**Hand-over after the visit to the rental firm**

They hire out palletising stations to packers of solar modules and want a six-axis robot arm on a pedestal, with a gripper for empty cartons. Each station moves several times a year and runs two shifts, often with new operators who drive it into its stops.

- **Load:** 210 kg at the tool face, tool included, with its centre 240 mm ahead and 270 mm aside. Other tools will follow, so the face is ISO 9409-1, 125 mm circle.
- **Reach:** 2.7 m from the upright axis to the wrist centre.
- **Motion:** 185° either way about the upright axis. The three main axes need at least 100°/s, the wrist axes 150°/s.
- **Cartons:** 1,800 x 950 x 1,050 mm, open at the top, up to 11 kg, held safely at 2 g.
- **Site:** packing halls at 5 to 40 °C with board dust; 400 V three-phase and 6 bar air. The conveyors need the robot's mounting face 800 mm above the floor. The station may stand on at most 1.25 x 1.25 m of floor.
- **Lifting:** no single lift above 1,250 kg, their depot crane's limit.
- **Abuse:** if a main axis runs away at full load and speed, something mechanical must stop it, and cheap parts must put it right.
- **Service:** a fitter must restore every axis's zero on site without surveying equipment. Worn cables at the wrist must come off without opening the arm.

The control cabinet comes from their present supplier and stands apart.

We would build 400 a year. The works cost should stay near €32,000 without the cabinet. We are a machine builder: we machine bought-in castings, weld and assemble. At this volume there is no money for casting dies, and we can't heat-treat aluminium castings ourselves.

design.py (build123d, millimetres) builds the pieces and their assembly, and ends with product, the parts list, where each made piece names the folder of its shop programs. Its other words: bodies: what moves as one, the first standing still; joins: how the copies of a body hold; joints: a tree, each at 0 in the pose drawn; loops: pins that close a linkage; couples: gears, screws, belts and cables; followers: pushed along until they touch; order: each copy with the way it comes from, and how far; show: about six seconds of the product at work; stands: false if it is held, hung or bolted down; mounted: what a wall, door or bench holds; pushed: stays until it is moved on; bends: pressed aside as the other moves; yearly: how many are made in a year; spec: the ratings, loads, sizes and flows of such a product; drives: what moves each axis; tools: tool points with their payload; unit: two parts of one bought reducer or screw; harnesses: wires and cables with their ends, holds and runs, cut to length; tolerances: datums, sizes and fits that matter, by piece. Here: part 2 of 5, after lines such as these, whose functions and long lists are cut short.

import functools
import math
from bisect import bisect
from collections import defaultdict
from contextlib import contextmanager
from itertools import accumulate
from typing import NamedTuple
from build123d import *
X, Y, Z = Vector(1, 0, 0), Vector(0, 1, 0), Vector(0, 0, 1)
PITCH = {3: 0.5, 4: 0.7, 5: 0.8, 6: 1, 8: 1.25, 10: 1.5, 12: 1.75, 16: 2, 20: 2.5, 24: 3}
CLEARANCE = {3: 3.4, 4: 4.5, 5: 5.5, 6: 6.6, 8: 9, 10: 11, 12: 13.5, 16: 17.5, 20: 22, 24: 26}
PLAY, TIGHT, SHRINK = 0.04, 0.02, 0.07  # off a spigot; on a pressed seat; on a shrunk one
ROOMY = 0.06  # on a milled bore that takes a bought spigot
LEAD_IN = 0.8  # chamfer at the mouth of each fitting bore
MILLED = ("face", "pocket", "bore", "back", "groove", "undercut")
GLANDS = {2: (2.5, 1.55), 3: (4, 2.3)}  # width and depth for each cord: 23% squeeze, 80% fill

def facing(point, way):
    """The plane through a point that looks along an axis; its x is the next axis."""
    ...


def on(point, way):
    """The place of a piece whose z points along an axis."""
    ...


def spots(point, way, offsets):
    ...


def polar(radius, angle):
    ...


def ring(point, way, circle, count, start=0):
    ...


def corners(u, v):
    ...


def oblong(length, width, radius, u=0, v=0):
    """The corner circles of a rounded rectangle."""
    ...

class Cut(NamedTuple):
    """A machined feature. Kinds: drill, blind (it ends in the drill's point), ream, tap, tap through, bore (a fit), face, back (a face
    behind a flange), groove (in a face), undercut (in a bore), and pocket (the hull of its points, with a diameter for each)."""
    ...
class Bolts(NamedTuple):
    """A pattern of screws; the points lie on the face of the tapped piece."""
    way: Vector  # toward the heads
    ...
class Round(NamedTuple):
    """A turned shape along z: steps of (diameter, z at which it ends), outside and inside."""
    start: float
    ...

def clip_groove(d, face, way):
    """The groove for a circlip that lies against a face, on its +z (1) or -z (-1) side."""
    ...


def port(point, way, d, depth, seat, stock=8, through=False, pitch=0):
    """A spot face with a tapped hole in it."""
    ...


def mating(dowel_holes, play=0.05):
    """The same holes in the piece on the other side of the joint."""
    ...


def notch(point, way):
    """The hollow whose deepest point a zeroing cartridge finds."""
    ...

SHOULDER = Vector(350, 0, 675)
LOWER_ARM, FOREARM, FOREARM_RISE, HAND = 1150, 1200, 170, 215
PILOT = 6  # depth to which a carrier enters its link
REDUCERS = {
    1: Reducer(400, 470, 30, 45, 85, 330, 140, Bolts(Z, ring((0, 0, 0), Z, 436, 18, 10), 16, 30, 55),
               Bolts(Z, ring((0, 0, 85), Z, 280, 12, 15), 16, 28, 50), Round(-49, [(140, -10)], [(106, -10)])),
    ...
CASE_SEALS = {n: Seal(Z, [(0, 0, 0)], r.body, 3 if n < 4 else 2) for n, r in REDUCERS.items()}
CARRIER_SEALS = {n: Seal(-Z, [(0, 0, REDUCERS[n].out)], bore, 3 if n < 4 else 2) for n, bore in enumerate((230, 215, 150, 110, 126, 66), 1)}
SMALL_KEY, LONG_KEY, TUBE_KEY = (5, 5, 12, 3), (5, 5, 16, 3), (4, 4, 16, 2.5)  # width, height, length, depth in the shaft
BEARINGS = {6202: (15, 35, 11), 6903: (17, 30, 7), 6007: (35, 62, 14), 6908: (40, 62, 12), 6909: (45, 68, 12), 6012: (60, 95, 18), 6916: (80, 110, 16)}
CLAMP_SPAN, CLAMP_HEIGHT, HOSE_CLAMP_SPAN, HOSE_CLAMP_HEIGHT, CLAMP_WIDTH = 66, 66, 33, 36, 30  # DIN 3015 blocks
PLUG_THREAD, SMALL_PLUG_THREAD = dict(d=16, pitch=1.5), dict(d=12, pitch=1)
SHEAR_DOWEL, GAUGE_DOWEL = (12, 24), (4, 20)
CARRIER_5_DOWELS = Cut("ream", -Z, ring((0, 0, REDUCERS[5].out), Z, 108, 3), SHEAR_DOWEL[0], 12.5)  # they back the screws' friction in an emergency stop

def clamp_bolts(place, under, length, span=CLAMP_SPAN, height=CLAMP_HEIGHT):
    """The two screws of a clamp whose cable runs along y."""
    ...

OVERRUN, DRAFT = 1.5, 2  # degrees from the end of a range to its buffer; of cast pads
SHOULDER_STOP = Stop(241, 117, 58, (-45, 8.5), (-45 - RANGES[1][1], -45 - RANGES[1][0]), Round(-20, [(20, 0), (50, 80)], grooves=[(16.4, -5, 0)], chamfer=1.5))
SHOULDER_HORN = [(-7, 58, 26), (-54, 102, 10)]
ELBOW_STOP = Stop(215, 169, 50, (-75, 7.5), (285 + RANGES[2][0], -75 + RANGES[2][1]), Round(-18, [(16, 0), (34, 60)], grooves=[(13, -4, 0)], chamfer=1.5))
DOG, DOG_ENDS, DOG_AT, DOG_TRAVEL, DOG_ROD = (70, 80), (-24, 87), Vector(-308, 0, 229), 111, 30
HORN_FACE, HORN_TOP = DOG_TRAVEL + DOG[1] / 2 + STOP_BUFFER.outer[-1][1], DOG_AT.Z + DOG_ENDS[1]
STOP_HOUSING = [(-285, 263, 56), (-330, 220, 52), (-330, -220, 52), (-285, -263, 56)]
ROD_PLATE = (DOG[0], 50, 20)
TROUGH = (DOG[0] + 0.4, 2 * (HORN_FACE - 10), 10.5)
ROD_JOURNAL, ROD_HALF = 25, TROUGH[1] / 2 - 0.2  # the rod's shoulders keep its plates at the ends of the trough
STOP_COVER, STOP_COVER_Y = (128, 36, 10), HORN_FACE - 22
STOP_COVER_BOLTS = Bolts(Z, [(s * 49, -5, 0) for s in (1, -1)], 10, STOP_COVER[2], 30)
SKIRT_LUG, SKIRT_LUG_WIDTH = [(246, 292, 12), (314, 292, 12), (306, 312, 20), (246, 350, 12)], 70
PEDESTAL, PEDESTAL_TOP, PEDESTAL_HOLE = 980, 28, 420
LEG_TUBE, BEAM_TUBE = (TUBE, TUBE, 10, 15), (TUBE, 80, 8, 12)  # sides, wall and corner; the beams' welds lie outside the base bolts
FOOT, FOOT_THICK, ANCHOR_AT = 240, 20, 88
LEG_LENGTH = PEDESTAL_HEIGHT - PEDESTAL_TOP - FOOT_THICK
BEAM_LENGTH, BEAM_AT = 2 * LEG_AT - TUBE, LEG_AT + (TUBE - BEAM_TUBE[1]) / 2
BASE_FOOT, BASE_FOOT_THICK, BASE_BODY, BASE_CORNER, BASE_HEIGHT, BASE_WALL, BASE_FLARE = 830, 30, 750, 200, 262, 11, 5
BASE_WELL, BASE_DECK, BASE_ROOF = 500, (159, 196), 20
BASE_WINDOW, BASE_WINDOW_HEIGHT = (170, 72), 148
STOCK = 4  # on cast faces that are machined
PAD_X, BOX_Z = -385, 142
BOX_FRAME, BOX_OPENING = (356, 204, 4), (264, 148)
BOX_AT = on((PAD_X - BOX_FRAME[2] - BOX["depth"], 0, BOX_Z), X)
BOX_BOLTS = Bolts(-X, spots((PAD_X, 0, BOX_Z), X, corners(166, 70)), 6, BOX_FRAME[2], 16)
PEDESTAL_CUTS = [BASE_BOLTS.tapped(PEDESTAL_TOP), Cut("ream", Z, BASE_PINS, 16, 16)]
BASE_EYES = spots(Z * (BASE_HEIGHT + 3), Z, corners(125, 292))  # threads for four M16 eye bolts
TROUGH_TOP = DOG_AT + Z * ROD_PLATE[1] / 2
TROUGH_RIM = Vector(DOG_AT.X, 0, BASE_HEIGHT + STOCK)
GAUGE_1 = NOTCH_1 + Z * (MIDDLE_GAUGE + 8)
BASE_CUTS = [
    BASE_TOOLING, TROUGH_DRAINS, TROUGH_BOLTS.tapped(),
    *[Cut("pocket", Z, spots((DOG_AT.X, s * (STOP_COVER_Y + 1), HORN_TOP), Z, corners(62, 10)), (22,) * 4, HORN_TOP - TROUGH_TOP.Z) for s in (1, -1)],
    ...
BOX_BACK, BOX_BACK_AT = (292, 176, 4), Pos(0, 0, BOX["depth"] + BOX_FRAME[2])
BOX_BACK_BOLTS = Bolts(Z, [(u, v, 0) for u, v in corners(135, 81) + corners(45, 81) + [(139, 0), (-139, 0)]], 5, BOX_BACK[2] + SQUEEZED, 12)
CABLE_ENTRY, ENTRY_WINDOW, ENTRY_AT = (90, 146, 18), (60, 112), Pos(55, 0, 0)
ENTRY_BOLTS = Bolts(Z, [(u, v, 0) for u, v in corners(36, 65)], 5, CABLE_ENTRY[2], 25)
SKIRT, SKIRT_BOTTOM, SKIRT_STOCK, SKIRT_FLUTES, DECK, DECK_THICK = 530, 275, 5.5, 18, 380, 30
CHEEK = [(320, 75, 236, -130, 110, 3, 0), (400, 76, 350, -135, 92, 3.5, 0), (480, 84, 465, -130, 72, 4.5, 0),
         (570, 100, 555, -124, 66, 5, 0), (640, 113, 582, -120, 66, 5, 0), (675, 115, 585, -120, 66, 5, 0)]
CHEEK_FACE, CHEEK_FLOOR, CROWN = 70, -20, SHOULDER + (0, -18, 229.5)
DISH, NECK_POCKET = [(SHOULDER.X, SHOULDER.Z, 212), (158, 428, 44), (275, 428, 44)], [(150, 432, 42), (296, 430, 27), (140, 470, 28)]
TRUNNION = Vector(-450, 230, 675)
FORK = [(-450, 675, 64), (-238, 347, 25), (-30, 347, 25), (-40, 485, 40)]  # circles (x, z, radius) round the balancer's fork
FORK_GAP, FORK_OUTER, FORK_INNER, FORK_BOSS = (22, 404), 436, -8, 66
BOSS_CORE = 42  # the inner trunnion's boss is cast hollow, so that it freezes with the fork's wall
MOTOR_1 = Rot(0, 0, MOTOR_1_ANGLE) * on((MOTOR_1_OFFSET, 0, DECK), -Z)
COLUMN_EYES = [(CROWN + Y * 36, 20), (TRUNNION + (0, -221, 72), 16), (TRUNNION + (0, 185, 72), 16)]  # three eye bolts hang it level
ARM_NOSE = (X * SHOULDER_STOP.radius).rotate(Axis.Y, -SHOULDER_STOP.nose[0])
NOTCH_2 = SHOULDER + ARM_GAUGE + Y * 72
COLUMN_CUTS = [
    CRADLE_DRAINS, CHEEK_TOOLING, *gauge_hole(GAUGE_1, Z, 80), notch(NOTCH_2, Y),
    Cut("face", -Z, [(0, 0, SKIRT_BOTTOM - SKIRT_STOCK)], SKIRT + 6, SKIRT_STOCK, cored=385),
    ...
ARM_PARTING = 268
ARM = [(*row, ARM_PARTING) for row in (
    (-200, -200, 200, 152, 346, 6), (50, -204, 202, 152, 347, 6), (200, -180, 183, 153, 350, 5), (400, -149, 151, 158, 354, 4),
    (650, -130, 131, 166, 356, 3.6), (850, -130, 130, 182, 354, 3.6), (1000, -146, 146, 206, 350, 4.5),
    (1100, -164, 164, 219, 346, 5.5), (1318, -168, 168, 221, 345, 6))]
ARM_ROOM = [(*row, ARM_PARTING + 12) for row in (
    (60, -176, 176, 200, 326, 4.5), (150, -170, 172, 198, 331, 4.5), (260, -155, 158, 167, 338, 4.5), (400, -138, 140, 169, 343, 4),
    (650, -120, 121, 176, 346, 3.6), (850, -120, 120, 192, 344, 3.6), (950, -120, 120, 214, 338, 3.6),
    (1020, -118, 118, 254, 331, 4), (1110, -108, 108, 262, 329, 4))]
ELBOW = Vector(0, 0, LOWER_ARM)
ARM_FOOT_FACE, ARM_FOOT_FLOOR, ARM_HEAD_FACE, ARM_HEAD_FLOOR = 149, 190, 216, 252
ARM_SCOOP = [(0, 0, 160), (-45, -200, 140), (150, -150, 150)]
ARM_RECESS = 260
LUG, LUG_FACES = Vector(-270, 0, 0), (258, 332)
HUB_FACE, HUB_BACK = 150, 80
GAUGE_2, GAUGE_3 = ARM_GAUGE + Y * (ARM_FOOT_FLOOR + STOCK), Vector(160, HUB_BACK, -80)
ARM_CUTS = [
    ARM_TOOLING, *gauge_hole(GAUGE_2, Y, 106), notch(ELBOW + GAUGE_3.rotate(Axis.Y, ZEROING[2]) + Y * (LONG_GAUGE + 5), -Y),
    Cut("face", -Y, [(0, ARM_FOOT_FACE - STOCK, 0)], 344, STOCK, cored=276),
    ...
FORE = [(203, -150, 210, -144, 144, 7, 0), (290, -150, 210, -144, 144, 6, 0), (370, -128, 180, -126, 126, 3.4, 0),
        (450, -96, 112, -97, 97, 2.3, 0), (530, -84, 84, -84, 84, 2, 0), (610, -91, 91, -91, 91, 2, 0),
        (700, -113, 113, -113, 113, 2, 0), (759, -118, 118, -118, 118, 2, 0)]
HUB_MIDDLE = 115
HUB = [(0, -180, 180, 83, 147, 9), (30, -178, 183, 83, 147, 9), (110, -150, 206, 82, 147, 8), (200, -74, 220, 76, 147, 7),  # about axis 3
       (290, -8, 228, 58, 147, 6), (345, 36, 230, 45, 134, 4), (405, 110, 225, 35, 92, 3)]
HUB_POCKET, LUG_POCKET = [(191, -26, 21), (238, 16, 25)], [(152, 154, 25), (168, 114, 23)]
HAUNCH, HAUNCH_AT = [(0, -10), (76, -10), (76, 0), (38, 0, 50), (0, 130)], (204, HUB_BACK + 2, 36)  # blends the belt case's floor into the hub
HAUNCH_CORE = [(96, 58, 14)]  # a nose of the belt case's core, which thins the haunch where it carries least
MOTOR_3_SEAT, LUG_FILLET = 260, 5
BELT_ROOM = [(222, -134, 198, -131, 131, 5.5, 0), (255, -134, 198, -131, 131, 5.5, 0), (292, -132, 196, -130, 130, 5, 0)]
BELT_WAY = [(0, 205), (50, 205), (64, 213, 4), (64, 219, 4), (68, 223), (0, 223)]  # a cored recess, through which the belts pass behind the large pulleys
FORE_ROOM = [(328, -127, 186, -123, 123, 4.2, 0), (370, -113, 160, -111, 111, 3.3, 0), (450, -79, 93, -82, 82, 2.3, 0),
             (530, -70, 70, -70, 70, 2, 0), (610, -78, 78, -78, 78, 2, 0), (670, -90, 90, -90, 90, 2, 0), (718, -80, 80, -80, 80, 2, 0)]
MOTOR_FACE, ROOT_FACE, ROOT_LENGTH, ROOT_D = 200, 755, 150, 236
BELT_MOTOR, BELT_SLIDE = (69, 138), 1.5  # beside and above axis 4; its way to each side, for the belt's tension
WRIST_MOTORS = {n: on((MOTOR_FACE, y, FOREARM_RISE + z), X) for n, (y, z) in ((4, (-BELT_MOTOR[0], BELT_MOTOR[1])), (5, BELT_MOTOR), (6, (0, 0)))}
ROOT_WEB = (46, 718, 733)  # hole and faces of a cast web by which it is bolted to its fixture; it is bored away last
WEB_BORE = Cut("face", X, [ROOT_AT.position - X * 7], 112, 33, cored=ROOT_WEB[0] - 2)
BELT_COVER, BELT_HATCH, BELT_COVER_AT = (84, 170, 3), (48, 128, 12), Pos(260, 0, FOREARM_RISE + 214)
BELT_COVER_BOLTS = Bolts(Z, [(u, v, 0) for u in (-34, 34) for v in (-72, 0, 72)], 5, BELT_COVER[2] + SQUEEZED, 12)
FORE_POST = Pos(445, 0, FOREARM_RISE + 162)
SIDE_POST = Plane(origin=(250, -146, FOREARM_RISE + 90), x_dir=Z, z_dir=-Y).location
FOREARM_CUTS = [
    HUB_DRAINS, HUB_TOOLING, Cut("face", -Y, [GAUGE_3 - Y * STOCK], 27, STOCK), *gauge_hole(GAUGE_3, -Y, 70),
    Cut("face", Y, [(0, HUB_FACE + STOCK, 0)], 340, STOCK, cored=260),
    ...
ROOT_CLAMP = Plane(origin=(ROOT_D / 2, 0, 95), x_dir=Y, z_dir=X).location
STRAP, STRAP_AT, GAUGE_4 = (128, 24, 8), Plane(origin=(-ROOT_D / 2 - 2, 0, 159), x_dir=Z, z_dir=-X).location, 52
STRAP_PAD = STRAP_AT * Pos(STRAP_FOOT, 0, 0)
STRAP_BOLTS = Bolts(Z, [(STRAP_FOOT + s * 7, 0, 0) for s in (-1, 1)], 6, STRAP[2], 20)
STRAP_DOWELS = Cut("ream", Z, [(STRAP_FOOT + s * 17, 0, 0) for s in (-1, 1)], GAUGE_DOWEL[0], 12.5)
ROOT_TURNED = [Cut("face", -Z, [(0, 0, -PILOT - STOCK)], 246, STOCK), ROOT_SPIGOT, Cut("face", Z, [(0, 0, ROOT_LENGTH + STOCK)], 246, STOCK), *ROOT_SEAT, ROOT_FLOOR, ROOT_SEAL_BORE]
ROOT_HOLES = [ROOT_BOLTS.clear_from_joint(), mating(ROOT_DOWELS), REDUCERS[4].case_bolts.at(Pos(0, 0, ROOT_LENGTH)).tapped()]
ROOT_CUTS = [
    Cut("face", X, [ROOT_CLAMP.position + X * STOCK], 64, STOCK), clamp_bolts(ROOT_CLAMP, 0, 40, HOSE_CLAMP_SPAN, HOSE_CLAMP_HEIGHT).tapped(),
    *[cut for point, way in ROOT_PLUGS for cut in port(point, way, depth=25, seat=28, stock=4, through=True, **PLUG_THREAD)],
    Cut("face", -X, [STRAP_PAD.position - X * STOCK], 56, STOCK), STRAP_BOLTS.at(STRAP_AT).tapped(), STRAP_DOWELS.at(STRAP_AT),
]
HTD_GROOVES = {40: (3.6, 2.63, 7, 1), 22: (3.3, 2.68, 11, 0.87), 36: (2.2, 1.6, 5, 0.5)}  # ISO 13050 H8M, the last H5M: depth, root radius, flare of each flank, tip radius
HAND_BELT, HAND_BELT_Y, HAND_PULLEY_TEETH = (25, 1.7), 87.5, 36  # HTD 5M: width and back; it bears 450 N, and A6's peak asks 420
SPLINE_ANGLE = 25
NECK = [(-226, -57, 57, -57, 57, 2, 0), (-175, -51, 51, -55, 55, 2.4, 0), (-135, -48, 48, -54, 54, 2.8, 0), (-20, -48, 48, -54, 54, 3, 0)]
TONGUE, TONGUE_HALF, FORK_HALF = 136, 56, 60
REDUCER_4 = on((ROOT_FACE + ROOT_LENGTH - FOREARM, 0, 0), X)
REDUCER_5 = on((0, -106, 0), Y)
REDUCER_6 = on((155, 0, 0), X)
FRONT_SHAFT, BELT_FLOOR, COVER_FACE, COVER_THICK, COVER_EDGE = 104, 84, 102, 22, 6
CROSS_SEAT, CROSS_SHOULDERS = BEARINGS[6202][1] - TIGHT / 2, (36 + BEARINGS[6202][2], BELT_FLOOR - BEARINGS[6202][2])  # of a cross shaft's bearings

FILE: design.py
PULLEY_FLANGE, PULLEY_END, PULLEY_KEY = (62, 2), HAND_BELT_Y + HAND_BELT[0] + 1, (15, 100, LONG_KEY)
CROSS_SHAFT = Round(16, [(15.01, CROSS_SHOULDERS[0]), (20, CROSS_SHOULDERS[1]), (15.01, PULLEY_END - 0.3)], grooves=[clip_groove(15, 18.5, -1)])
PULLEY_BOLT = Bolts(Z, [(0, 0, PULLEY_END)], 5, PULLEY_FLANGE[1], 10)
JOURNAL_BOLTS = Bolts(Z, ring((0, 0, TONGUE_HALF), Z, 64, 6), 6, 21, 30)
JOURNAL_CUTS = [Cut("face", Z, JOURNAL_BOLTS.heads(7), 11, 7), JOURNAL_BOLTS.clear()]
NECK_BUFFERS = [((-108, 0, s * 44), s * Z) for s in (1, -1)]
WRIST_PLUGS = [((0, 0, s * 64), s * Z) for s in (1, -1)]
NECK_SCREW, NECK_SCREWS = (8, 16), [((-186, 0, s * 52), s * Z) for s in (1, -1)]  # set screws that lock the neck sleeve
HOLDER, HOLDER_AT, GAUGE_5 = (16, 40, 32), Plane(origin=(-100, 52, 0), x_dir=X, z_dir=Y).location, (-8, 0, 20)
HOLDER_BOLTS = Bolts(Z, [(0, s * 14, 0) for s in (1, -1)], 5, HOLDER[2], 40)
HOLDER_DOWELS = Cut("ream", Z, [(0, s * 6.5, 0) for s in (1, -1)], GAUGE_DOWEL[0], 10.5)
HOLDER_CUTS = [HOLDER_BOLTS.clear(), mating(HOLDER_DOWELS), Cut("tap through", -X, [GAUGE_5], 12, HOLDER[0])]
DRIVER_WAYS = [Cut("pocket", way, [Vector(x, p.Y, 0) + way * TONGUE / 2 for x in (-25, 25)], (13, 13), 4.5)  # to the screws behind the tongue
               for way in (Z, -Z) for p in REDUCERS[4].output_bolts.at(REDUCER_4).points if p.dot(way) > TONGUE_HALF]
WRIST_CUTS = [
    Cut("face", -X, [(-250, 0, 0)], 196, STOCK, cored=66), Cut("bore", -X, [(-246, 0, 0)], REDUCERS[4].carrier + ROOMY, PILOT, cored=66),
    Cut("face", -X, [(-240, 0, 0)], 93, 8, cored=66), Cut("bore", -X, [(-232, 0, 0)], 76, 62, cored=66),
    Cut("back", X, [(-216, 0, 0)], 196, 6, keep=124), REDUCERS[4].output_bolts.at(REDUCER_4).clear_from_joint(),
    Cut("face", -Y, [(0, -TONGUE_HALF - 6, 0)], 152, 6, cored=74), Cut("bore", -Y, [(0, -TONGUE_HALF, 0)], 84, 8, cored=74),
    REDUCERS[5].output_bolts.at(REDUCER_5).tapped(), CARRIER_SEALS[4].at(REDUCER_4).groove(), CARRIER_SEALS[5].at(REDUCER_5).groove(),
    CARRIER_5_DOWELS.at(REDUCER_5), *DRIVER_WAYS,
    Cut("face", Y, [(0, TONGUE_HALF + 6, 0)], 152, 6), Cut("bore", Y, [(0, TONGUE_HALF, 0)], 50, 19), JOURNAL_BOLTS.at(on((0, 0, 0), Y)).tapped(),
    *[Cut("face", way, [Vector(point) + way * 6], 20.3, 6) for point, way in NECK_BUFFERS],
    *[cut for point, way in WRIST_PLUGS for cut in port(point, way, depth=27, seat=20, stock=5, through=True, **SMALL_PLUG_THREAD)],
    *[cut for point, way in NECK_SCREWS for cut in port(point, way, *NECK_SCREW, seat=16, stock=5, through=True)],
    Cut("face", Y, [HOLDER_AT.position + Y * STOCK], 46, STOCK), HOLDER_BOLTS.at(HOLDER_AT).tapped(), HOLDER_DOWELS.at(HOLDER_AT), notch((-234, -93, 0), -Y),
]
COVER, HAND_ROOM = [(0, 0, 74), (FRONT_SHAFT, 0, 48)], (116, 66)
COVER_BOLTS = Bolts(Z, [(u, s * v, 0) for u, v in ((-55, 35), (0, 65), (62, 51), (127, 32)) for s in (-1, 1)], 5, COVER_THICK - 6, 25)
COVER_AT = Plane(origin=(0, COVER_FACE, 0), x_dir=X, z_dir=Y).location
HAND_CLAMP = Pos(FRONT_SHAFT / 2, 0, COVER_THICK) * Rot(0, 0, 90)  # where the cover stays thick, between the pulleys
HAND_CLAMP_THREADS = clamp_bolts(HAND_CLAMP, 0, 40, HOSE_CLAMP_SPAN, HOSE_CLAMP_HEIGHT).tapped(COVER_THICK)
# The belt goes on slack. A pin key then turns an eccentric about its screw, which presses a roller on the belt's back: 6 of length in all
IDLER, IDLER_THROW, IDLER_BEARINGS = (56, 24.3), 3, (7, 17)
IDLER_AT = COVER_AT * Pos(*IDLER, BELT_FLOOR - COVER_FACE)
IDLER_ROLLER = Round(3, [(36, 29)], [(30 - TIGHT, IDLER_BEARINGS[0] + 7), (27, IDLER_BEARINGS[1]), (30 - TIGHT, 29)])
IDLER_ECCENTRIC = Round(0, [(21, IDLER_BEARINGS[0]), (17.01, 26.5)], grooves=[clip_groove(17, IDLER_BEARINGS[1] + 7, 1)], chamfer=0.4)
IDLER_BOLT = Bolts(Z, [(IDLER_THROW, 0, 0)], 6, IDLER_ECCENTRIC.outer[-1][1], 40)
IDLER_HOLES = [IDLER_BOLT.clear(), Cut("blind", Z, [(-5, 0, IDLER_BOLT.grip)], 3, 6)]
COVER_ROOM, STRAND_ROOM, BELT_STRAND = 17, 11.5, (-29, 13)  # depths; middle and width of the way for the straight strand
COVER_CUTS = [Cut("face", -Z, [(0, 0, 0), (FRONT_SHAFT, 0, 0)], HAND_ROOM[1], COVER_ROOM),
              Cut("pocket", -Z, [(x, BELT_STRAND[0], 0) for x in (0, FRONT_SHAFT)], (BELT_STRAND[1],) * 2, STRAND_ROOM),
              Cut("pocket", -Z, [(20, 20, 0), (IDLER[0] + 1, IDLER[1] - IDLER_THROW, 0)], (24, 49), STRAND_ROOM),
              Cut("face", Z, COVER_BOLTS.heads(6), 10, 6), COVER_BOLTS.clear_from_joint()]
SWING_PLUGS = [((122, -88, s * 14), -Y) for s in (1, -1)]
NOTCH_6, GAUGE_6_ANGLE, POST_SEAT = Vector(80, 0, -19), 135, 143  # in the flange's rim; its cartridge stands in a post on the swing housing
GAUGE_POST, GAUGE_POST_AT = Round(-20, [(12 + 2 * TIGHT, 0), (20, 64)]), on((POST_SEAT, 0, 0), X) * Rot(0, 0, GAUGE_6_ANGLE) * Pos(112, 0, 0)
GAUGE_6 = Vector(3, 0, HAND + NOTCH_6.Z - POST_SEAT)
POST_DOWEL = Cut("ream", -Y, [GAUGE_POST_AT.position - (10, 12, 0)], GAUGE_DOWEL[0], 22.5)
GAUGE_POST_CUTS = [Cut("pocket", X, spots((10, 0, GAUGE_6.Z + 1), X, corners(10, 5)), (16,) * 4, 10 - GAUGE_6.X), Cut("tap through", X, [GAUGE_6], 12, 13),
                   POST_DOWEL.at(GAUGE_POST_AT.inverse())]
SWING_CUTS = [
    Cut("face", X, [(155 + STOCK, 0, 0)], 210, STOCK, cored=148), *CASE_SEALS[6].at(REDUCER_6).seat(21),
    Cut("face", X, [(134, 0, 0)], 52, 28), REDUCERS[6].case_bolts.at(REDUCER_6).tapped(),
    Cut("face", -Y, [(0, -94, 0)], 232, 6, cored=168), Cut("bore", -Y, [(0, -88, 0)], REDUCERS[5].body + ROOMY, 33, cored=168),
    REDUCERS[5].case_bolts.at(REDUCER_5).tapped(),
    Cut("pocket", Y, [(0, COVER_FACE + STOCK, 0), (FRONT_SHAFT, COVER_FACE + STOCK, 0)], (164, 108), STOCK),
    Cut("pocket", Y, [(0, COVER_FACE, 0), (FRONT_SHAFT, COVER_FACE, 0)], HAND_ROOM, COVER_FACE - BELT_FLOOR),
    Cut("bore", Y, [(0, BELT_FLOOR, 0)], BEARINGS[6916][1] - TIGHT, 16, cored=98),
    Cut("face", Y, [(FRONT_SHAFT, BELT_FLOOR, 0)], 55, 10), Cut("bore", Y, [(FRONT_SHAFT, 74, 0)], 50, 66), COVER_BOLTS.at(COVER_AT).tapped(),
    IDLER_BOLT.at(IDLER_AT).tapped(),
    *[cut for point, way in SWING_PLUGS for cut in (*port(point, way, depth=14, seat=20, stock=4, **SMALL_PLUG_THREAD), Cut("drill", way, [point], 8, 71))],
    Cut("face", X, [GAUGE_POST_AT.position + X * 7], 22, 7), Cut("ream", X, [GAUGE_POST_AT.position], 12, 21), POST_DOWEL, notch((-75, 72, 0), -X),
]
REDUCER_CAP = Round(0, [(220, 6), (189, 34)], [(185, GLANDS[2][1]), (180 + ROOMY, 30.5), (0, 34)])
REDUCER_CAP_CUTS = [Cut("drill", -Z, ring((0, 0, 0), Z, 204, 12, 15), CLEARANCE[8], 6)]
TOOL_PILOT = 80  # ISO 9409-1-125: bore 80 H7, rim 160 h8, M10 and a 10 H7 dowel on 125
TOOL_FLANGE = Round(-24, [(160, 0)], [(125 + TIGHT, -20), (71, GLANDS[2][1] - 20), (0, -8), (TOOL_PILOT, 0)], grooves=[(154, -14, -10)])
TOOL_DOWEL, *TOOL_HOLES = ring((0, 0, 0), Z, 125, 12, 90)
TOOL_BOLTS = Bolts(Z, TOOL_HOLES, 10, 20, 30)
TOOL_FLANGE_BOLTS = REDUCERS[6].output_bolts.at(Pos(0, 0, 155 - HAND))
TOOL_FLANGE_CUTS = [Cut("face", Z, TOOL_FLANGE_BOLTS.heads(9), 15, 9), TOOL_FLANGE_BOLTS.clear(), TOOL_BOLTS.tapped(), Cut("ream", Z, [TOOL_DOWEL], 10, 10),
                    notch(NOTCH_6, X).at(Rot(0, 0, GAUGE_6_ANGLE))]

# ---- Gripper: z leaves the flange, x runs along the carton, y is up; 40 series profile with 8 mm slots
CELL, SLOT_LIP, CORE_HOLE = 40, 4.5, 6.8
SLOT = [(-4.1, 0), (-4.1, SLOT_LIP), (-10, SLOT_LIP), (-10, 7), (-4.8, 12.2), (4.8, 12.2), (10, 7), (10, SLOT_LIP), (4.1, SLOT_LIP), (4.1, 0)]
CARTON, CARTON_Z, CARTON_WALL = (1800, 950, 1050), 160, 7
ADAPTER = (340, 670, 20)
ADAPTER_WINDOW, ADAPTER_WINDOW_AT = (220, 150), 190
RAIL_LENGTH, RAIL_Y = 1900, 315
STRUT_X, STRUT_LENGTH = (-720, -330, 330, 720), 2 * RAIL_Y - CELL
CUP_RAIL_LENGTH, CUP_RAIL_Y, CUP_X, CUP_REACH = 1480, 170, (-560, -200, 200, 560), 55
GUIDE_X, GUIDE_LENGTH, CARRIAGE_X = 860, 180, 830
JAW_OPEN, JAW_SPARE = 40, 10  # stroke from the carton outward, and left to squeeze it
JAW_Z, JAW_THICK, FINGER_X, FINGER_Y, FINGER_LENGTH, PAD_Z = 130, 10, 955, 335, 590, (560, 700)
JAW_POST_LENGTH = 2 * FINGER_Y - CELL
CYLINDER_Z, PLATE = 85, 5
ADAPTER_BOLTS = Bolts(-Z, [(x, s * RAIL_Y, 20) for x in (-140, -50, 50, 140) for s in (-1, 1)], 8, 20, 30)
TOOL_CLAMP = Plane(origin=(140, 120, 0), x_dir=X, z_dir=-Z).location
ADAPTER_CUTS = [Cut("bore", -Z, [(0, 0, 0)], TOOL_PILOT - PLAY - SHRINK, 20.5), TOOL_BOLTS.clear_from_joint(), ADAPTER_BOLTS.clear(), Cut("drill", -Z, [TOOL_DOWEL], 10.2, 20),
                clamp_bolts(TOOL_CLAMP, 0, 40, HOSE_CLAMP_SPAN, HOSE_CLAMP_HEIGHT).tapped()]
# Profiles are joined by button screws, at 25 N m, whose heads lie inside the slot on a steel plate: its lips are only squeezed, with 60 MPa at most.
# At a profile's end two tabs of the plate key into its slots. The key reaches each screw through a cross hole
END_PLATE, CROSS_PLATE, PLATE_TAB = (39, 19, 2.5), (30, 19, 2.5), (8, 3)
END_BOLT = Bolts(Z, [(0, 0, 0)], 8, SLOT_LIP + END_PLATE[2], 25)
CROSS_BOLT = END_BOLT._replace(length=18)
END_TAP, END_CAP = 24, 4
PROFILES = {  # cells, length, cross holes as (y, z), tapped ends
    "Frame rail": (2, RAIL_LENGTH, [(-20, RAIL_LENGTH / 2 + x) for x in STRUT_X], ()),
    "Frame strut": (1, STRUT_LENGTH, [], (0, 1)),
    "Cup rail": (1, CUP_RAIL_LENGTH, [(0, CUP_RAIL_LENGTH / 2 + x) for x in STRUT_X], ()),
    "Finger": (1, FINGER_LENGTH, [(0, 50), (0, 90)], (0,)),
    "Jaw post": (2, JAW_POST_LENGTH, [], (0, 1)),
}
CENTRING_RING = Round(-7, [(TOOL_PILOT - PLAY, 12)], [(64, 12)])
CARRIAGE_HOLES = corners(18, 16)
CARRIAGE_THREADS = Cut("tap through", Z, [(u, v, 30) for u, v in CARRIAGE_HOLES], 5, 8)
GUIDE_BOLTS = Bolts(Z, [(x, 0, 0) for x in (-60, 0, 60)], 5, 9, 20)
CYLINDER_PORTS, G_EIGHTH = (-8.5, -105.5), dict(d=9.73, pitch=0.907)
PORT_THREADS = Cut("tap through", X, [(14, 0, z) for z in CYLINDER_PORTS], depth=7, **G_EIGHTH)
# A flow control in each port throttles the exhaust to 200 mm/s, at which a jaw brings 0.18 J to the cylinder's cushion
THROTTLE_MOUTH = Vector(0, -14, 24)
SENSOR_AT = Vector(18, 0, -52)  # on each cylinder's barrel: it reports the jaw open, and shut on a carton
PAD_HEIGHT = FINGER_X - CELL / 2 - CARTON[0] / 2
JAW_X = 870  # middle of the jaw plate
DRIVER = (24, 56, 62)  # the block that the cylinder pushes
DRIVER_X = 795
DRIVER_BOLTS = Bolts(Z, [(0, s * 18, 0) for s in (-1, 1)], 6, JAW_THICK, 20)
DRIVER_CUTS = [DRIVER_BOLTS.tapped(), Cut("tap through", -X, [(-DRIVER[0] / 2, 0, CYLINDER_Z - JAW_Z)], 10, DRIVER[0], pitch=1.25)]
VALVE_AT, EJECTOR_AT, UNIT_HOLES = (525, -90), (-525, -90), corners(110, 35)
UNIT_BOLTS = Bolts(Z, [(u, v, 0) for u, v in UNIT_HOLES], 5, 6, 12)
PLATES = {  # length, width, thickness, holes as (x, y, diameter), tapped holes likewise, windows as (x, y, length, width)
    "Jaw plate": (210, 720, JAW_THICK, [*[(CARRIAGE_X - JAW_X + u, s * RAIL_Y + v, 5.5) for u, v in CARRIAGE_HOLES for s in (-1, 1)],
                                       *[(FINGER_X - JAW_X, s * FINGER_Y, 9) for s in (-1, 1)], *[(DRIVER_X - JAW_X, s * 18, 6.6) for s in (-1, 1)]],
                  [], [(0, s * 155, 130, 210) for s in (-1, 1)]),
    "Cup plate": (60, 95, PLATE, [(-16, -27.5, 9), (16, -27.5, 9), (0, CUP_REACH - 27.5, 14.5)], [], []),
    "Cylinder plate": (80, 90, PLATE, [(-26, -25, 9), (26, -25, 9), (0, CYLINDER_Z - 65, 22.4)], [], []),
    "Valve plate": (430, 120, PLATE, [(u, v, 9) for u, v in corners(195, 40)], [(u, v, 5) for u, v in UNIT_HOLES], []),
    "Gauge strap": (*STRAP, [(p[0], p[1], cut.d) for cut in (STRAP_BOLTS.clear_from_joint(), STRAP_DOWELS) for p in cut.points], [(GAUGE_4, 0, 12)], []),
    "Rod plate": (*ROD_PLATE, [(0, 0, ROD_JOURNAL + 0.3)], [], []),
    "Stop cover": (*STOP_COVER, [(p[0], p[1], 11) for p in STOP_COVER_BOLTS.points], [], []),
    "Belt cover": (*BELT_COVER, [(p[0], p[1], 5.5) for p in BELT_COVER_BOLTS.points], [], []),
    "Box frame": (*BOX_FRAME, [(p.X, p.Y, 8) for p in BOX_BOLTS.at(BOX_AT.inverse()).points], [(p[0], p[1], 5) for p in BOX_BACK_BOLTS.points], [(0, 0, *BOX_OPENING)]),
    "Box back": (*BOX_BACK, [(p[0], p[1], 5.5) for p in BOX_BACK_BOLTS.points], [(p.X, p.Y, 5) for p in ENTRY_BOLTS.at(ENTRY_AT).points],
                 [(ENTRY_AT.position.X, 0, *ENTRY_WINDOW)]),
}
PLATE_CORNER, WINDOW_CORNER = 6, 25


# ---- Sculpted bodies
def cross_section(x, y0, y1, z0, z1, n, mid, slope):
    """The outline across X at x: y0 to y1 wide at height mid, z0 to z1 high. n: 2 an ellipse, 3 full, 6 nearly square; (above, below) if they differ. Both halves lean in from mid by slope, the draft."""
    y, half, edges = (y0 + y1) / 2, (y1 - y0) / 2, []
    for high, power in zip((z1 - mid, z0 - mid), n if isinstance(n, tuple) else (n, n)):
        lean = min(slope * abs(high), 0.6 * half)
        turns = [k * math.pi / 400 for k in range(401)]
        rise = [abs(math.sin(t)) ** (2 / power) if 0 < k < 400 else 0 for k, t in enumerate(turns)]
        fine = [Vector(x, y + (half - lean * r) * math.copysign(abs(math.cos(t)) ** (2 / power), math.cos(t)), mid + high * r) for t, r in zip(turns, rise)]
        run = [0, *accumulate((b - a).length for a, b in zip(fine, fine[1:]))]
        spots = [(bisect(run, s := run[-1] * k / 12) - 1, s) for k in range(1, 12)]
        points = [fine[0], *(fine[i] + (fine[i + 1] - fine[i]) * ((s - run[i]) / (run[i + 1] - run[i])) for i, s in spots), fine[-1]]
        ways = [Vector(0, -lean, way * high).normalized() * (run[-1] / 12) for way in (1, -1)]
        edges.append(Edge.make_spline(points, ways, parameters=list(range(13)), scale=False))
    return Wire(edges)


def rounded(s, depth, how):
    """Rows that close the end s over depth: a "dome", a barrel about "y" or "z" (which narrows at its tip, for draft), or "flat" with an edge of that radius."""
    x, y0, y1, z0, z1, n, mid = s
    y, out = (y0 + y1) / 2, []
    for f in (0.12, 0.2, 0.3, 0.4, 0.5, 0.6, 0.7, 0.8, 0.87, 0.93, 0.97, 0.99, 1):
        fy, fz = {"dome": (f, f), "y": (1, f), "z": (f, 1 - (1 - f) ** 4 * 1.3), "flat": (1, 1)}[how]
        edge = abs(depth) * (1 - f) * (how == "flat")
        out.append((x + depth * (1 - math.sqrt(1 - f * f)), y + (y0 - y) * fy + edge, y + (y1 - y) * fy - edge, mid + (z0 - mid) * fz + edge, mid + (z1 - mid) * fz - edge, n, mid))
    return out


def even(rows):
    """Rows at even steps, on curves that pass through the given ones and never overshoot them: a loft through uneven sections bulges."""
    flat = [(*r[:5], *(r[5] if isinstance(r[5], tuple) else (r[5], r[5])), r[6]) for r in rows]
    steps = [math.hypot(b[0] - a[0], max(abs(v - u) for u, v in zip(a[1:5], b[1:5]))) for a, b in zip(flat, flat[1:])]
    rates = [[(v - u) / h for u, v in zip(a, b)] for a, b, h in zip(flat, flat[1:], steps)]
    slopes = [rates[0], *([2 * p * q / (p + q) if p * q > 0 else 0 for p, q in zip(a, b)] for a, b in zip(rates, rates[1:])), rates[-1]]
    out, count = [], min(max(round(sum(steps) / 15), 20), 40)
    for i in range(count):
        s, k = i * sum(steps) / (count - 1), 0
        while k < len(steps) - 1 and s > steps[k]:
            s, k = s - steps[k], k + 1
        t, h = s / steps[k], steps[k]
        r = [(1 + 2 * t) * (1 - t) ** 2 * a + t * (1 - t) ** 2 * h * p + t * t * (3 - 2 * t) * b + t * t * (t - 1) * h * q for a, b, p, q in zip(flat[k], flat[k + 1], slopes[k], slopes[k + 1])]
        out.append((*r[:5], (r[5], r[6]), r[7]))
    return out


def sculpted(rows, at, start=None, end=None, draft=2.5):
    """A smooth solid through rows (x, y0, y1, z0, z1, n, mid) of the plane at; start and end close it: (depth, "z" or "flat")."""
    if start:
        rows = rounded(rows[0], *start) + rows[1:]
    if end:
        rows = rows[:-1] + rounded(rows[-1], -end[0], end[1])[::-1]
    rows = even(rows)
    near = [(rows[max(k - 1, 0)], rows[min(k + 1, len(rows) - 1)]) for k in range(len(rows))]
    steep = [min(math.hypot(1, max(abs(b[1] - a[1]), abs(b[2] - a[2])) / (b[0] - a[0])), 4) for a, b in near]
    return Solid.make_loft([at * cross_section(*r, math.tan(math.radians(draft)) * s) for r, s in zip(rows, steep)])


def round_headed(rows, at, end):
    """A sculpted body whose first (0) or last (-1) section is swept on through half a turn."""
    x, y0, y1 = rows[end][:3]
    centre = at.from_local_coords((x, (y0 + y1) / 2, 0))
    with BuildPart() as part:
        add(sculpted(rows, at))
        face = part.faces().filter_by(GeomType.PLANE).sort_by_distance(centre)[0]
        revolve(face.split(Plane(centre, z_dir=at.y_dir * (-1 if end else 1))), Axis(centre, at.z_dir), 180)
    return part.part


UPRIGHT = Plane(origin=(0, 0, 0), x_dir=Z, z_dir=Y)
ALONG_FOREARM = Plane(origin=(0, 0, FOREARM_RISE), x_dir=X, z_dir=-Y)


def side(y):
    """The side view's plane: its coordinates are x and z, and it looks to the robot's right."""
    return Plane.XZ.offset(-y)


# ---- Features
def tangents(circles):
    """The straight stretches of a band round circles (u, v, radius), which are listed anticlockwise."""
    lines = []
    for (u, v, r), (p, q, s) in zip(circles, [*circles[1:], circles[0]]):
        angle = math.atan2(q - v, p - u) - math.acos((r - s) / math.hypot(p - u, q - v))
        lines.append(((u + r * math.cos(angle), v + r * math.sin(angle)), (p + s * math.cos(angle), q + s * math.sin(angle))))
    return lines


def band(circles, plane=Plane.XY):
    """The sketch inside a band round circles."""
    with BuildSketch(plane) as sketch:
        if len(circles) == 1:
            with Locations(circles[0][:2]):
                Circle(circles[0][2])
        else:
            lines = tangents(circles)
            with BuildLine():
                for (a, b), (c, _) in zip(lines, [*lines[1:], lines[0]]):
                    Line(a, b)
                    TangentArc(b, c, tangent=Vector(b) - Vector(a))
            make_face()
    return sketch.sketch


def pad(circles, plane, high, low=0, edge=0, draft=DRAFT):
    """A cast pad: a band drawn from a plane to one side or both, with draft and rounded edges."""
    with BuildPart() as part:
        for amount, way in ((high, plane.z_dir), (low, -plane.z_dir)):
            if amount:
                face = band(circles, plane).face()
                extrude(face if face.normal_at().dot(way) > 0 else -face, amount, taper=draft)
                if 0 < edge < amount:
                    fillet(part.faces().sort_by(Axis(plane.origin, way))[-1].edges(), edge)
    return part.part


def horn(circles, axis, stop, parting, beyond, under=0):
    """A stop's lug or nose, drawn from the parting: it has the size of its circles at the buffers' height."""
    height = abs(stop.y - parting)
    grown = [(axis.X + u, axis.Z + v, r + height * math.tan(math.radians(DRAFT))) for u, v, r in circles]
    return pad(grown, side(parting), *(under, height + beyond)[::1 if stop.y > parting else -1], edge=5)


def spun(points, plane=Plane.XY):
    """The solid that an outline of (radius, z) sweeps about a plane's z; a third number rounds that corner."""
    with BuildPart() as part:
        with BuildSketch(Plane.XZ) as sketch:
            Polygon(*[p[:2] for p in points], align=None)
            for r, z, radius in (p for p in points if len(p) == 3):
                fillet(sketch.vertices().sort_by_distance((r, z, 0))[0], radius)
        revolve(axis=Axis.Z)
    return part.part.solid().transform_shape(plane.reverse_transform)


def rod(d, start, end, plane=Plane.XY, bore=0):
    return spun([(bore / 2, start), (d / 2, start), (d / 2, end), (bore / 2, end)], plane)


def block(x, y, z):
    return Solid.make_box(x[1] - x[0], y[1] - y[0], z[1] - z[0], Plane((x[0], y[0], z[0])))


def hexagon(flats, start, end):
    with BuildPart() as part:
        with BuildSketch(Plane.XY.offset(start)):
            RegularPolygon(flats / 2, 6, major_radius=False)
        extrude(amount=end - start)
    return part.part


def remove(*shapes):
    add(list(shapes), mode=Mode.SUBTRACT)


def contour(shape, inside=False):
    """The outer or inner line of a turned shape as (radius, z), with a chamfer on each edge that stands out."""
    steps, sign, c = (shape.bore or [(0, shape.outer[-1][1])], -1, shape.chamfer) if inside else (shape.outer, 1, shape.chamfer)
    points, z = [], shape.start
    for k, (d, end) in enumerate(steps):
        proud = [d > 0 and (not 0 <= n < len(steps) or sign * (d - steps[n][0]) > 3 * c) for n in (k - 1, k + 1)]
        points += [(d / 2 - sign * c, z), (d / 2, z + c)] if proud[0] else [(d / 2, z)]
        points += [(d / 2, end - c), (d / 2 - sign * c, end)] if proud[1] else [(d / 2, end)]
        z = end
    return points


def turn(shape):
    add(spun(contour(shape) + contour(shape, inside=True)[::-1]))
    for d, start, end in shape.grooves:
        remove(rod(2 * d, start, end, bore=d))
    for d, start, end in shape.recesses:
        remove(rod(d, start, end))


def pocket_circles(cut, plane):
    """A pocket's circles in a plane, anticlockwise."""
    circles = [(*tuple(plane.to_local_coords(Vector(p)))[:2], d / 2) for p, d in zip(cut.points, cut.d)]
    u, v = (sum(c[k] for c in circles) / len(circles) for k in (0, 1))
    return sorted(circles, key=lambda c: math.atan2(c[1] - v, c[0] - u))

def tap_drill(cut):
    """Diameter and depth of the hole under a thread."""
    pitch = cut.pitch or PITCH[cut.d]
    return round(cut.d - pitch + 0.01, 1), cut.depth + 2 * pitch


def cutters(cut):
    """The solids that a machined feature takes away."""
    if cut.kind == "pocket":
        plane = facing(cut.points[0], cut.way)
        return [Solid.extrude(band(pocket_circles(cut, plane), plane.offset(0.1)).face(), -cut.way * (cut.depth + 0.1))]
    r, inner = cut.d / 2, cut.keep / 2
    outline = [(inner, 0), (r, 0), (r, -cut.depth), (inner, -cut.depth)]
    if cut.kind == "bore":
        outline[1:2] = [(r + LEAD_IN, 0), (r, -LEAD_IN)]
    if cut.kind == "tap":
        core, deep = tap_drill(cut)
        outline[3:] = [(core / 2, -cut.depth), (core / 2, -deep), (0, -deep - core / 2 * math.tan(math.radians(20)))]
    if cut.kind == "blind":
        outline[3] = (0, -cut.depth - r * math.tan(math.radians(31)))
    tool = spun(outline)
    return [tool.moved(on(point, cut.way)) for point in cut.points]


def machine(cuts):
    """Faces and bores one by one, then all holes."""
    for cut in cuts:
        if cut.kind in MILLED:
            remove(*cutters(cut))
    if holes := [tool for cut in cuts if cut.kind not in MILLED for tool in cutters(cut)]:
        remove(*holes)


def keyway_depth(d, key):
    """From the axis to the floor of a hub's keyway."""
    return d / 2 + key[1] - key[3] + 0.3


def keyway(d, key, start, end):
    remove(block((0, keyway_depth(d, key)), (-key[0] / 2, key[0] / 2), (start, end)))


def key_place(d, z, key):
    return Plane(origin=(d / 2 - key[3], 0, z), x_dir=Z, z_dir=X).location


def flank(module, teeth, angle, backlash, radii):
    """Half the angle that an involute tooth takes up at each radius."""
    pitch = module * teeth / 2
    roll = lambda r: math.acos(min(pitch * math.cos(math.radians(angle)) / r, 1))
    involute = lambda r: math.tan(roll(r)) - roll(r)
    return [(r, math.degrees((math.pi * module / 2 - backlash) / (2 * pitch) + involute(pitch) - involute(r))) for r in radii]


def toothed(teeth, half):
    return [polar(r, 360 * k / teeth + s * a) for k in range(teeth) for s in (-1, 1) for r, a in half[::-s]]


def gear_outline(module, teeth, points=5):
    root = module * (teeth / 2 - 1.25)
    return toothed(teeth, flank(module, teeth, 20, 0.1, [root + 2.25 * module * k / (points - 1) for k in range(points)]))


def spline_outline(teeth, hub=False):
    """An involute spline of module 1, or the hole for it."""
    return toothed(teeth, flank(1, teeth, SPLINE_ANGLE, -0.14 if hub else 0.05, [teeth / 2 - 1.25, teeth / 2 + (1.15 if hub else 1)]))


def prism(outline, start, end):
    return Solid.extrude(Face(Wire.make_polygon([(u, v, start) for u, v in outline])), Z * (end - start))


def hob(outline, start, end):
    remove(rod(2.2 * max(math.hypot(*p) for p in outline), start, end).cut(prism(outline, start, end)))


def tooth_groove(d, teeth):
    """One groove of a pulley, on its +x side, as (point, radius of the arc that leads there); anticlockwise arcs are positive."""
    depth, root, flare, tip = HTD_GROOVES[teeth]
    along, across = Vector(polar(1, flare)), Vector(polar(1, flare + 90))
    foot = X * (d / 2 - depth + root) + across * root
    beside = foot + across * tip
    straight = math.sqrt((d / 2 - tip) ** 2 - beside.dot(across) ** 2) - beside.dot(along)
    half = [(beside + along * straight).normalized() * d / 2, foot + along * straight, foot]
    return list(zip([(p.X, s * p.Y) for s in (1, -1) for p in half[::s]], (0, -tip, 0, root, 0, -tip)))


def bent(points, thick, radius, width, plane):
    """A strip along a line of square bends, with its metal on the left."""
    ways = [(Vector(b) - Vector(a)).normalized() for a, b in zip(points, points[1:])]
    lefts = [Z.cross(way) * thick for way in ways]
    other = [Vector(p) + a + b for p, a, b in zip(points, [Vector(), *lefts], [*lefts, Vector()])]
    with BuildPart() as part:
        with BuildSketch(plane) as sketch:
            Polygon(*points, *[(p.X, p.Y) for p in other[::-1]], align=None)
            for k in range(1, len(points) - 1):
                to_left = ways[k - 1].cross(ways[k]).Z > 0
                fillet(sketch.vertices().sort_by_distance(Vector(points[k]))[0], radius + thick * to_left)
                fillet(sketch.vertices().sort_by_distance(other[k])[0], radius + thick * (not to_left))
        extrude(amount=width / 2, both=True)
    return part.part


def turned_piece(shape, cuts=()):
    with BuildPart() as part:
        turn(shape)
        machine(cuts)
    return part.part


def cast_piece(skin, rooms, cuts):
    """A casting: its skin, less its cores, then machined."""
    with BuildPart() as part:
        add(skin)
        for room in rooms:
            remove(room)
        machine(cuts)
    return part.part


# ---- Castings
@functools.cache
def base_skin():
    bottom = Plane.XY.offset(-STOCK)
    with BuildPart() as part:
        add(pad(oblong(BASE_FOOT, BASE_FOOT, 70), bottom, BASE_FOOT_THICK + STOCK, edge=5))
        add(pad(oblong(BASE_BODY, BASE_BODY, BASE_CORNER), bottom, BASE_HEIGHT + STOCK, edge=32, draft=BASE_FLARE))
        ledge = part.faces().filter_by(Plane.XY).sort_by(Axis.Z)[1]
        fillet(ledge.inner_wires()[0].edges(), 8)
        add(pad(oblong(110, 372, 14, PAD_X + 45), bottom, 248 + STOCK, edge=6, draft=1.5))  # seat of the connector box
        remove(block((PAD_X - 20, PAD_X), (-200, 200), (BASE_FOOT_THICK + 8, BASE_HEIGHT)))
        between = oblong(200, 2 * (HORN_FACE - STOCK) + 3, 10, DOG_AT.X)
        add(pad(STOP_HOUSING, bottom, HORN_TOP + STOCK, edge=3, draft=1.5).cut(pad(between, Plane.XY.offset(HORN_TOP), 0, HORN_TOP - TROUGH_RIM.Z)))
        roof = Plane.XY.offset(BASE_HEIGHT - 5)
        add([pad([(p.X, p.Y, 22)], roof, HORN_TOP - roof.origin.Z, draft=8) for p in BASE_EYES])  # it lies on these while its foot is faced
        top = Plane.XY.offset(BASE_HEIGHT + 2 * STOCK)
        remove(pad(oblong(TROUGH[0] - 6, TROUGH[1] - 6, TROUGH[2], DOG_AT.X), top, 0, top.origin.Z - TROUGH_TOP.Z + ROD_PLATE[1] + 2, edge=4))
        remove(pad([(0, 0, BASE_WELL / 2 + 4)], top, 0, top.origin.Z - BASE_DECK[1], edge=12, draft=3))
    return part.part


@functools.cache
def base_rooms():
    inner = BASE_BODY - 2 * BASE_WALL
    with BuildPart() as room:
        add(pad(oblong(inner, inner, BASE_CORNER - BASE_WALL), Plane.XY.offset(-STOCK), BASE_HEIGHT + STOCK - BASE_ROOF, edge=21, draft=BASE_FLARE))
        remove(pad([(0, 0, BASE_WELL / 2 + 20)], Plane.XY.offset(BASE_HEIGHT), 0, BASE_HEIGHT - BASE_DECK[0], edge=10, draft=3))
        add(rod(92, BASE_DECK[0] - 5, BASE_DECK[1]))
        for angle in (45, 135, 225, 315):
            window = Plane(origin=(*polar(340, angle), BASE_WINDOW_HEIGHT), x_dir=(*polar(1, angle + 90), 0), z_dir=(*polar(1, angle), 0))
            extrude(band(oblong(*BASE_WINDOW, 30), window), 115, dir=window.z_dir)
        extrude(band(oblong(BOX_BACK[0] + 8, BOX_BACK[1] + 8, 10), facing((-320, 0, BOX_Z), X)), 90, dir=-X)
        remove(pad(oblong(122, 2 * HORN_FACE + 130, 14, DOG_AT.X + 14), Plane.XY.offset(TROUGH_TOP.Z), 0, ROD_PLATE[1] + 14, edge=8))
    return [room.part]


def make_base():
    return cast_piece(base_skin(), base_rooms(), BASE_CUTS)


@functools.cache
def fork_room():
    """The gap in which the balancer swings."""
    with BuildPart() as room:
        with BuildSketch(Plane.YZ.offset(-560)) as gap:
            Polygon((FORK_GAP[0], DECK + 3), (290, DECK + 3), (FORK_GAP[1], 445), (FORK_GAP[1], 790), (FORK_GAP[0], 790), align=None)
            fillet(gap.vertices().sort_by(Axis.Y)[:3], 25)
        extrude(amount=600)
        with BuildSketch(side(FORK_GAP[0] + 30)):
            Polygon((-85, DECK + 3), (40, DECK + 3), (40, 790), (-330, 790), align=None)
        extrude(amount=90)
    return room.part


def above_deck():
    """The deck falls away from the parting."""
    with BuildPart() as part:
        with BuildSketch(Plane.YZ):
            Polygon((-SKIRT, DECK - 5), (0, DECK + 7), (SKIRT, DECK - 5), (0, DECK + 50), align=None)
        extrude(amount=SKIRT, both=True)
    return part.part


@functools.cache
def column_skin():
    x, z, foot = SHOULDER.X, SHOULDER.Z, SKIRT_BOTTOM - SKIRT_STOCK
    with BuildPart() as skirt:
        add(spun([(0, foot), (SKIRT / 2 - 1.5, foot), (SKIRT / 2, 318, 6), (SKIRT / 2 - 16, 330, 6),
                  (SKIRT / 2 - 18, DECK + 8, 26), (0, DECK + 8)]))
        remove(above_deck())
        with Locations((0, 0, foot)), PolarLocations(SKIRT / 2 + 5, SKIRT_FLUTES, start_angle=10):
            Cone(27, 23, 32, align=(Align.CENTER, Align.CENTER, Align.MIN), mode=Mode.SUBTRACT)
    with BuildPart() as fork:
        add(pad(FORK, side(0), STOCK - FORK_INNER, FORK_OUTER, edge=10, draft=1.2))
        with BuildSketch(Plane.YZ.offset(-560)) as belly:
            Polygon((190, 290), (470, 290), (470, 560), (FORK_OUTER - 8, 418), align=None)
            fillet(belly.vertices().sort_by(Axis.Y)[2], 70)
        extrude(amount=600, mode=Mode.SUBTRACT)
        remove(fork_room())
        add(pad([(TRUNNION.X, TRUNNION.Z, 46)], side(0), 0, FORK_BOSS, edge=4))
        add(pad([(GAUGE_1.X, GAUGE_1.Y, 16)], Plane.XY.offset(DECK), GAUGE_1.Z - DECK, edge=2, draft=5))
        for (eye, _), y, right, left in zip(COLUMN_EYES[1:], (0, FORK_GAP[1] - 4), (11, 6), (30, 35)):  # seats of the eye bolts, clear of the drum and the pins
            add(pad(oblong(44, 44, 8, eye.X, eye.Z + STOCK - 22), side(y), right, left, edge=4))
    with BuildPart() as part:
        add(round_headed(CHEEK, UPRIGHT, -1))
        remove(pad(DISH, side(-145), 0, 143, edge=16, draft=3))
        remove(pad(NECK_POCKET, side(110), 94, edge=8, draft=3))
        add(pad([(x, z, 139)], side(0), STOCK - CHEEK_FLOOR, draft=4))
        add(pad([(x, z, 214)], side(0), 0, CHEEK_FACE + STOCK))
        for s in (1, -1):
            add(horn(SHOULDER_STOP.lug(s, *SHOULDER_HORN), SHOULDER, SHOULDER_STOP, 0, 27, under=24))
        root = NOTCH_2 * 0.8 + SHOULDER * 0.2
        add(pad([(NOTCH_2.X, NOTCH_2.Z, 13), (root.X, root.Z, 24)], side(0), 0, NOTCH_2.Y, edge=2))
        add(pad(SKIRT_LUG, side(0), SKIRT_LUG_WIDTH / 2, SKIRT_LUG_WIDTH / 2, edge=4))
        add(skirt.part)
        add(fork.part)
    return part.part


@functools.cache
def column_rooms():
    with BuildPart() as gear_room:
        add(spun([(0, 225), (195, 225), (195, 292), (203, 300), (203, DECK - DECK_THICK, 6), (0, DECK - DECK_THICK)]))
        add(rod(90, 340, DECK + 10))
        add(rod(120, -10, 40, Plane(MOTOR_1)))
        remove(above_deck())
    shoulder = spun([(0, -30), (60, -30), (60, 14), (170, 14, 4), (170, 110), (0, 110)], facing(SHOULDER, Y))
    boss = rod(BOSS_CORE, FORK_INNER - 2 * STOCK, FORK_BOSS + STOCK, facing((TRUNNION.X, 0, TRUNNION.Z), Y))
    return [gear_room.part, shoulder, boss]


def make_column():
    return cast_piece(column_skin(), column_rooms(), COLUMN_CUTS)


@functools.cache
def lower_arm_skin():
    parting = side(ARM_PARTING)
    with BuildPart() as part:
        add(sculpted(ARM, UPRIGHT, start=(200, "z"), end=(168, "z")))
        add(pad([(0, 0, 172)], parting, ARM_PARTING - ARM_FOOT_FACE + STOCK))
        add(pad([(0, LOWER_ARM, 139)], parting, ARM_PARTING - ARM_HEAD_FACE + STOCK))
        add(pad([(LUG.X, 0, 60), (-95, 75, 105)], parting, ARM_PARTING - LUG_FACES[0], LUG_FACES[1] + STOCK - ARM_PARTING, edge=12))
        root = ARM_NOSE * 0.5
        add(pad([(ARM_NOSE.X - 8, ARM_NOSE.Z + 8, 58), (root.X, root.Z, 74)], parting, ARM_PARTING - ARM_FOOT_FACE - 2, edge=6))
        add(horn(SHOULDER_STOP.nose_circles(), Vector(), SHOULDER_STOP, ARM_FOOT_FLOOR, 26))
        add(horn(ELBOW_STOP.nose_circles(), ELBOW, ELBOW_STOP, ARM_PARTING, 16))
        add(pad(oblong(84, 60, 14, 0, LOWER_ARM + 155), parting, 30, 30, edge=8))  # lifting boss
        for r, z, face in ((REDUCERS[2], 0, ARM_FOOT_FACE), (REDUCERS[3], LOWER_ARM, ARM_HEAD_FACE)):  # seats of the carriers
            remove(pad([(0, z, r.carrier / 2 - 3)], side(face - 15), 0, 15 + PILOT - STOCK))
            remove(pad([(0, z, r.carrier / 2 - 42)], side(face), 0, PILOT + 5, edge=4, draft=10))
    return part.part


@functools.cache
def lower_arm_rooms():
    scoop = pad(ARM_SCOOP, side(380), 380 - ARM_FOOT_FLOOR - STOCK, edge=8)
    recess = pad([(0, LOWER_ARM, ARM_RECESS / 2 + 2)], side(380), 380 - ARM_HEAD_FLOOR - STOCK, edge=14)
    return [scoop, recess, sculpted(ARM_ROOM, UPRIGHT)]


def make_lower_arm():
    return cast_piece(lower_arm_skin(), lower_arm_rooms(), ARM_CUTS)


@functools.cache
def forearm_skin():
    top, hub, seats = BELT_COVER_AT.position, side(HUB_MIDDLE), facing((MOTOR_FACE + 18, 0, FOREARM_RISE), X)
    with BuildPart() as part:
        add(round_headed([(x, z0, z1, -y1, -y0, n, -(y0 + y1) / 2) for x, z0, z1, y0, y1, n in HUB], side(0), 0))
        remove(pad(HUB_POCKET, side(HUB_FACE), 38, edge=8, draft=5))
        add(sculpted(FORE, ALONG_FOREARM, start=(14, "flat")))
        add(pad([(0, 0, 166)], hub, 8, HUB_FACE + STOCK - HUB_MIDDLE))
        add(pad([(0, 0, MOTOR_3_SEAT / 2 - 2)], hub, HUB_MIDDLE - HUB_BACK + STOCK))
        add(spun(HAUNCH, facing(HAUNCH_AT, -Y)))
        add(horn(ELBOW_STOP.lug(1) + ELBOW_STOP.lug(-1), Vector(), ELBOW_STOP, HUB_MIDDLE, 17))
        fillet(part.edges(Select.NEW), LUG_FILLET)
        remove(pad(LUG_POCKET, side(HUB_BACK - 10), 0, 46, edge=8, draft=5))
        add(pad([(GAUGE_3.X, GAUGE_3.Z, 18)], hub, HUB_MIDDLE - HUB_BACK + STOCK))
        add(pad(oblong(270, 134, 24, 0, BELT_MOTOR[1]), seats, 0, 18 + STOCK))  # motor seats
        add(pad(oblong(134, 170, 24, 0, 18), seats, 0, 17 + STOCK))
        add(pad(oblong(BELT_COVER[0] + 8, 40, 8, top.X, top.Z - 14), side(0), 89, 89, edge=4, draft=1.5))
        add(pad(oblong(104, 82, 14), Plane(SIDE_POST).offset(-14), 14 + STOCK, draft=5))
        add(pad([(-27, 0, 34), (27, 0, 34)], Plane(FORE_POST).offset(-92), 92 + STOCK, draft=9))
    return part.part


@functools.cache
def forearm_rooms():
    axis = facing((0, 0, FOREARM_RISE), X)
    with BuildPart() as room:
        add(sculpted(BELT_ROOM, ALONG_FOREARM))
        add([spun(BELT_WAY, axis), rod(86, 280, 340, axis)])
        add(pad(HAUNCH_CORE, Plane.YZ.offset(BELT_ROOM[0][0] + 2), 0, 40, edge=9, draft=3))
        add(sculpted(FORE_ROOM, ALONG_FOREARM))
        add([rod(ROOT_WEB[0], 700, 740, axis), rod(106, ROOT_WEB[2], 800, axis)])
        for place in WRIST_MOTORS.values():
            add(rod(100, -30, 30, Plane(place)))
        extrude(band(oblong(*BELT_HATCH), Plane(BELT_COVER_AT).offset(20)), 60, dir=-Z)
    elbow = spun([(0, 60), (60, 60), (60, 108), (134.5, 108, 4), (134.5, 175), (0, 175)], facing((0, 0, 0), Y))
    return [room.part, elbow]


def make_forearm():
    return cast_piece(forearm_skin(), forearm_rooms(), [*FOREARM_CUTS, WEB_BORE])


@functools.cache
def wrist_root_skin():
    r = ROOT_D / 2
    with BuildPart() as part:
        add(spun([(0, -10), (66, -10), (70, -STOCK), (r, -STOCK), (r, 64), (r - 2, 68, 2), (r, 72), (r, ROOT_LENGTH + STOCK), (0, ROOT_LENGTH + STOCK)]))
        add(pad([(0, 0, 30)], Plane(ROOT_CLAMP).offset(-12), 15, draft=8))
        add(pad([(0, 0, 26)], Plane(STRAP_PAD).offset(-12), 15, draft=8))
    return part.part


@functools.cache
def wrist_root_rooms():
    return [spun([(0, -30), (36, -30), (36, 24), (93, 24, 3), (93, ROOT_LENGTH + 30), (0, ROOT_LENGTH + 30)])]


def make_wrist_root():
    return cast_piece(wrist_root_skin(), wrist_root_rooms(), ROOT_TURNED + ROOT_HOLES + ROOT_CUTS)


@functools.cache
def wrist_body_skin():
    with BuildPart() as part:
        add(sculpted([(x, y0, y1, z0, z1, n, mid) for x, z0, z1, y0, y1, n, mid in NECK], Plane.XY))
        add(spun([(0, -250), (93, -250), (93, -218), (62, -218, 4), (50, -204), (0, -204)], Plane.YZ))
        add(rod(TONGUE, -TONGUE_HALF - STOCK, TONGUE_HALF + STOCK, facing((0, 0, 0), Y)))
    return part.part


@functools.cache
def wrist_body_rooms():
    with BuildPart() as room:
        add(spun([(0, -280), (34, -280), (34, -180), (38.5, -172), (38.5, -12, 6), (0, -12)], Plane.YZ))
        add(spun([(0, -90), (39.5, -90), (39.5, 40, 4), (0, 40)], facing((0, 0, 0), Y)))
    return [room.part]


def make_wrist_body():
    return cast_piece(wrist_body_skin(), wrist_body_rooms(), WRIST_CUTS)


@functools.cache
def swing_housing_skin():
    with BuildPart() as part:
        add(spun([(0, 98), (40, 98), (86, 127, 10), (100, 138, 6), (100, 157), (0, 155 + STOCK)], Plane.YZ))
        add(rod(66, -70, 70, facing((FRONT_SHAFT, 0, 0), Y)))
        add(pad([(0, 0, 114), (128, -76, 20), (128, 76, 20)], side(-FORK_HALF), 31, edge=5))
        add(pad([(u, v, r + 1) for u, v, r in COVER], side(FORK_HALF), 0, COVER_FACE + 3 - FORK_HALF))
    return part.part


@functools.cache
def swing_housing_rooms():
    axis = facing((0, 0, 0), Y)
    return [rod(170, -110, 2 - FORK_HALF, axis), rod(100, FORK_HALF - 2, 120, axis), spun([(0, 138), (75, 138, 4), (75, 180), (0, 180)], Plane.YZ)]


def make_swing_housing():
    return cast_piece(swing_housing_skin(), swing_housing_rooms(), SWING_CUTS)


# ---- Pedestal and sheet metal
def make_pedestal_top():
    with BuildPart() as part:
        extrude(band(oblong(PEDESTAL, PEDESTAL, 20)), PEDESTAL_TOP, dir=-Z)
        remove(rod(PEDESTAL_HOLE, -PEDESTAL_TOP, 0))
        machine(PEDESTAL_CUTS)
    return part.part


def box_tube(section, length):
    high, wide, wall, corner = section
    with BuildPart() as part:
        with BuildSketch():
            RectangleRounded(high, wide, corner)
            RectangleRounded(high - 2 * wall, wide - 2 * wall, corner - wall, mode=Mode.SUBTRACT)
        extrude(amount=length)
        machine([vent(section, length)])
    return part.part


def vent(section, length):
    return Cut("drill", X, [(section[0] / 2, 0, length / 2)], 6, section[2])


def make_pedestal_leg():
    return box_tube(LEG_TUBE, LEG_LENGTH)


def make_pedestal_beam():
    return box_tube(BEAM_TUBE, BEAM_LENGTH)


def make_pedestal_foot():
    with BuildPart() as part:
        extrude(band(oblong(FOOT, FOOT, 20)), FOOT_THICK, dir=Z)
        machine([Cut("drill", Z, [(u, v, FOOT_THICK) for u, v in corners(ANCHOR_AT, ANCHOR_AT)], CLEARANCE[20], FOOT_THICK)])
    return part.part
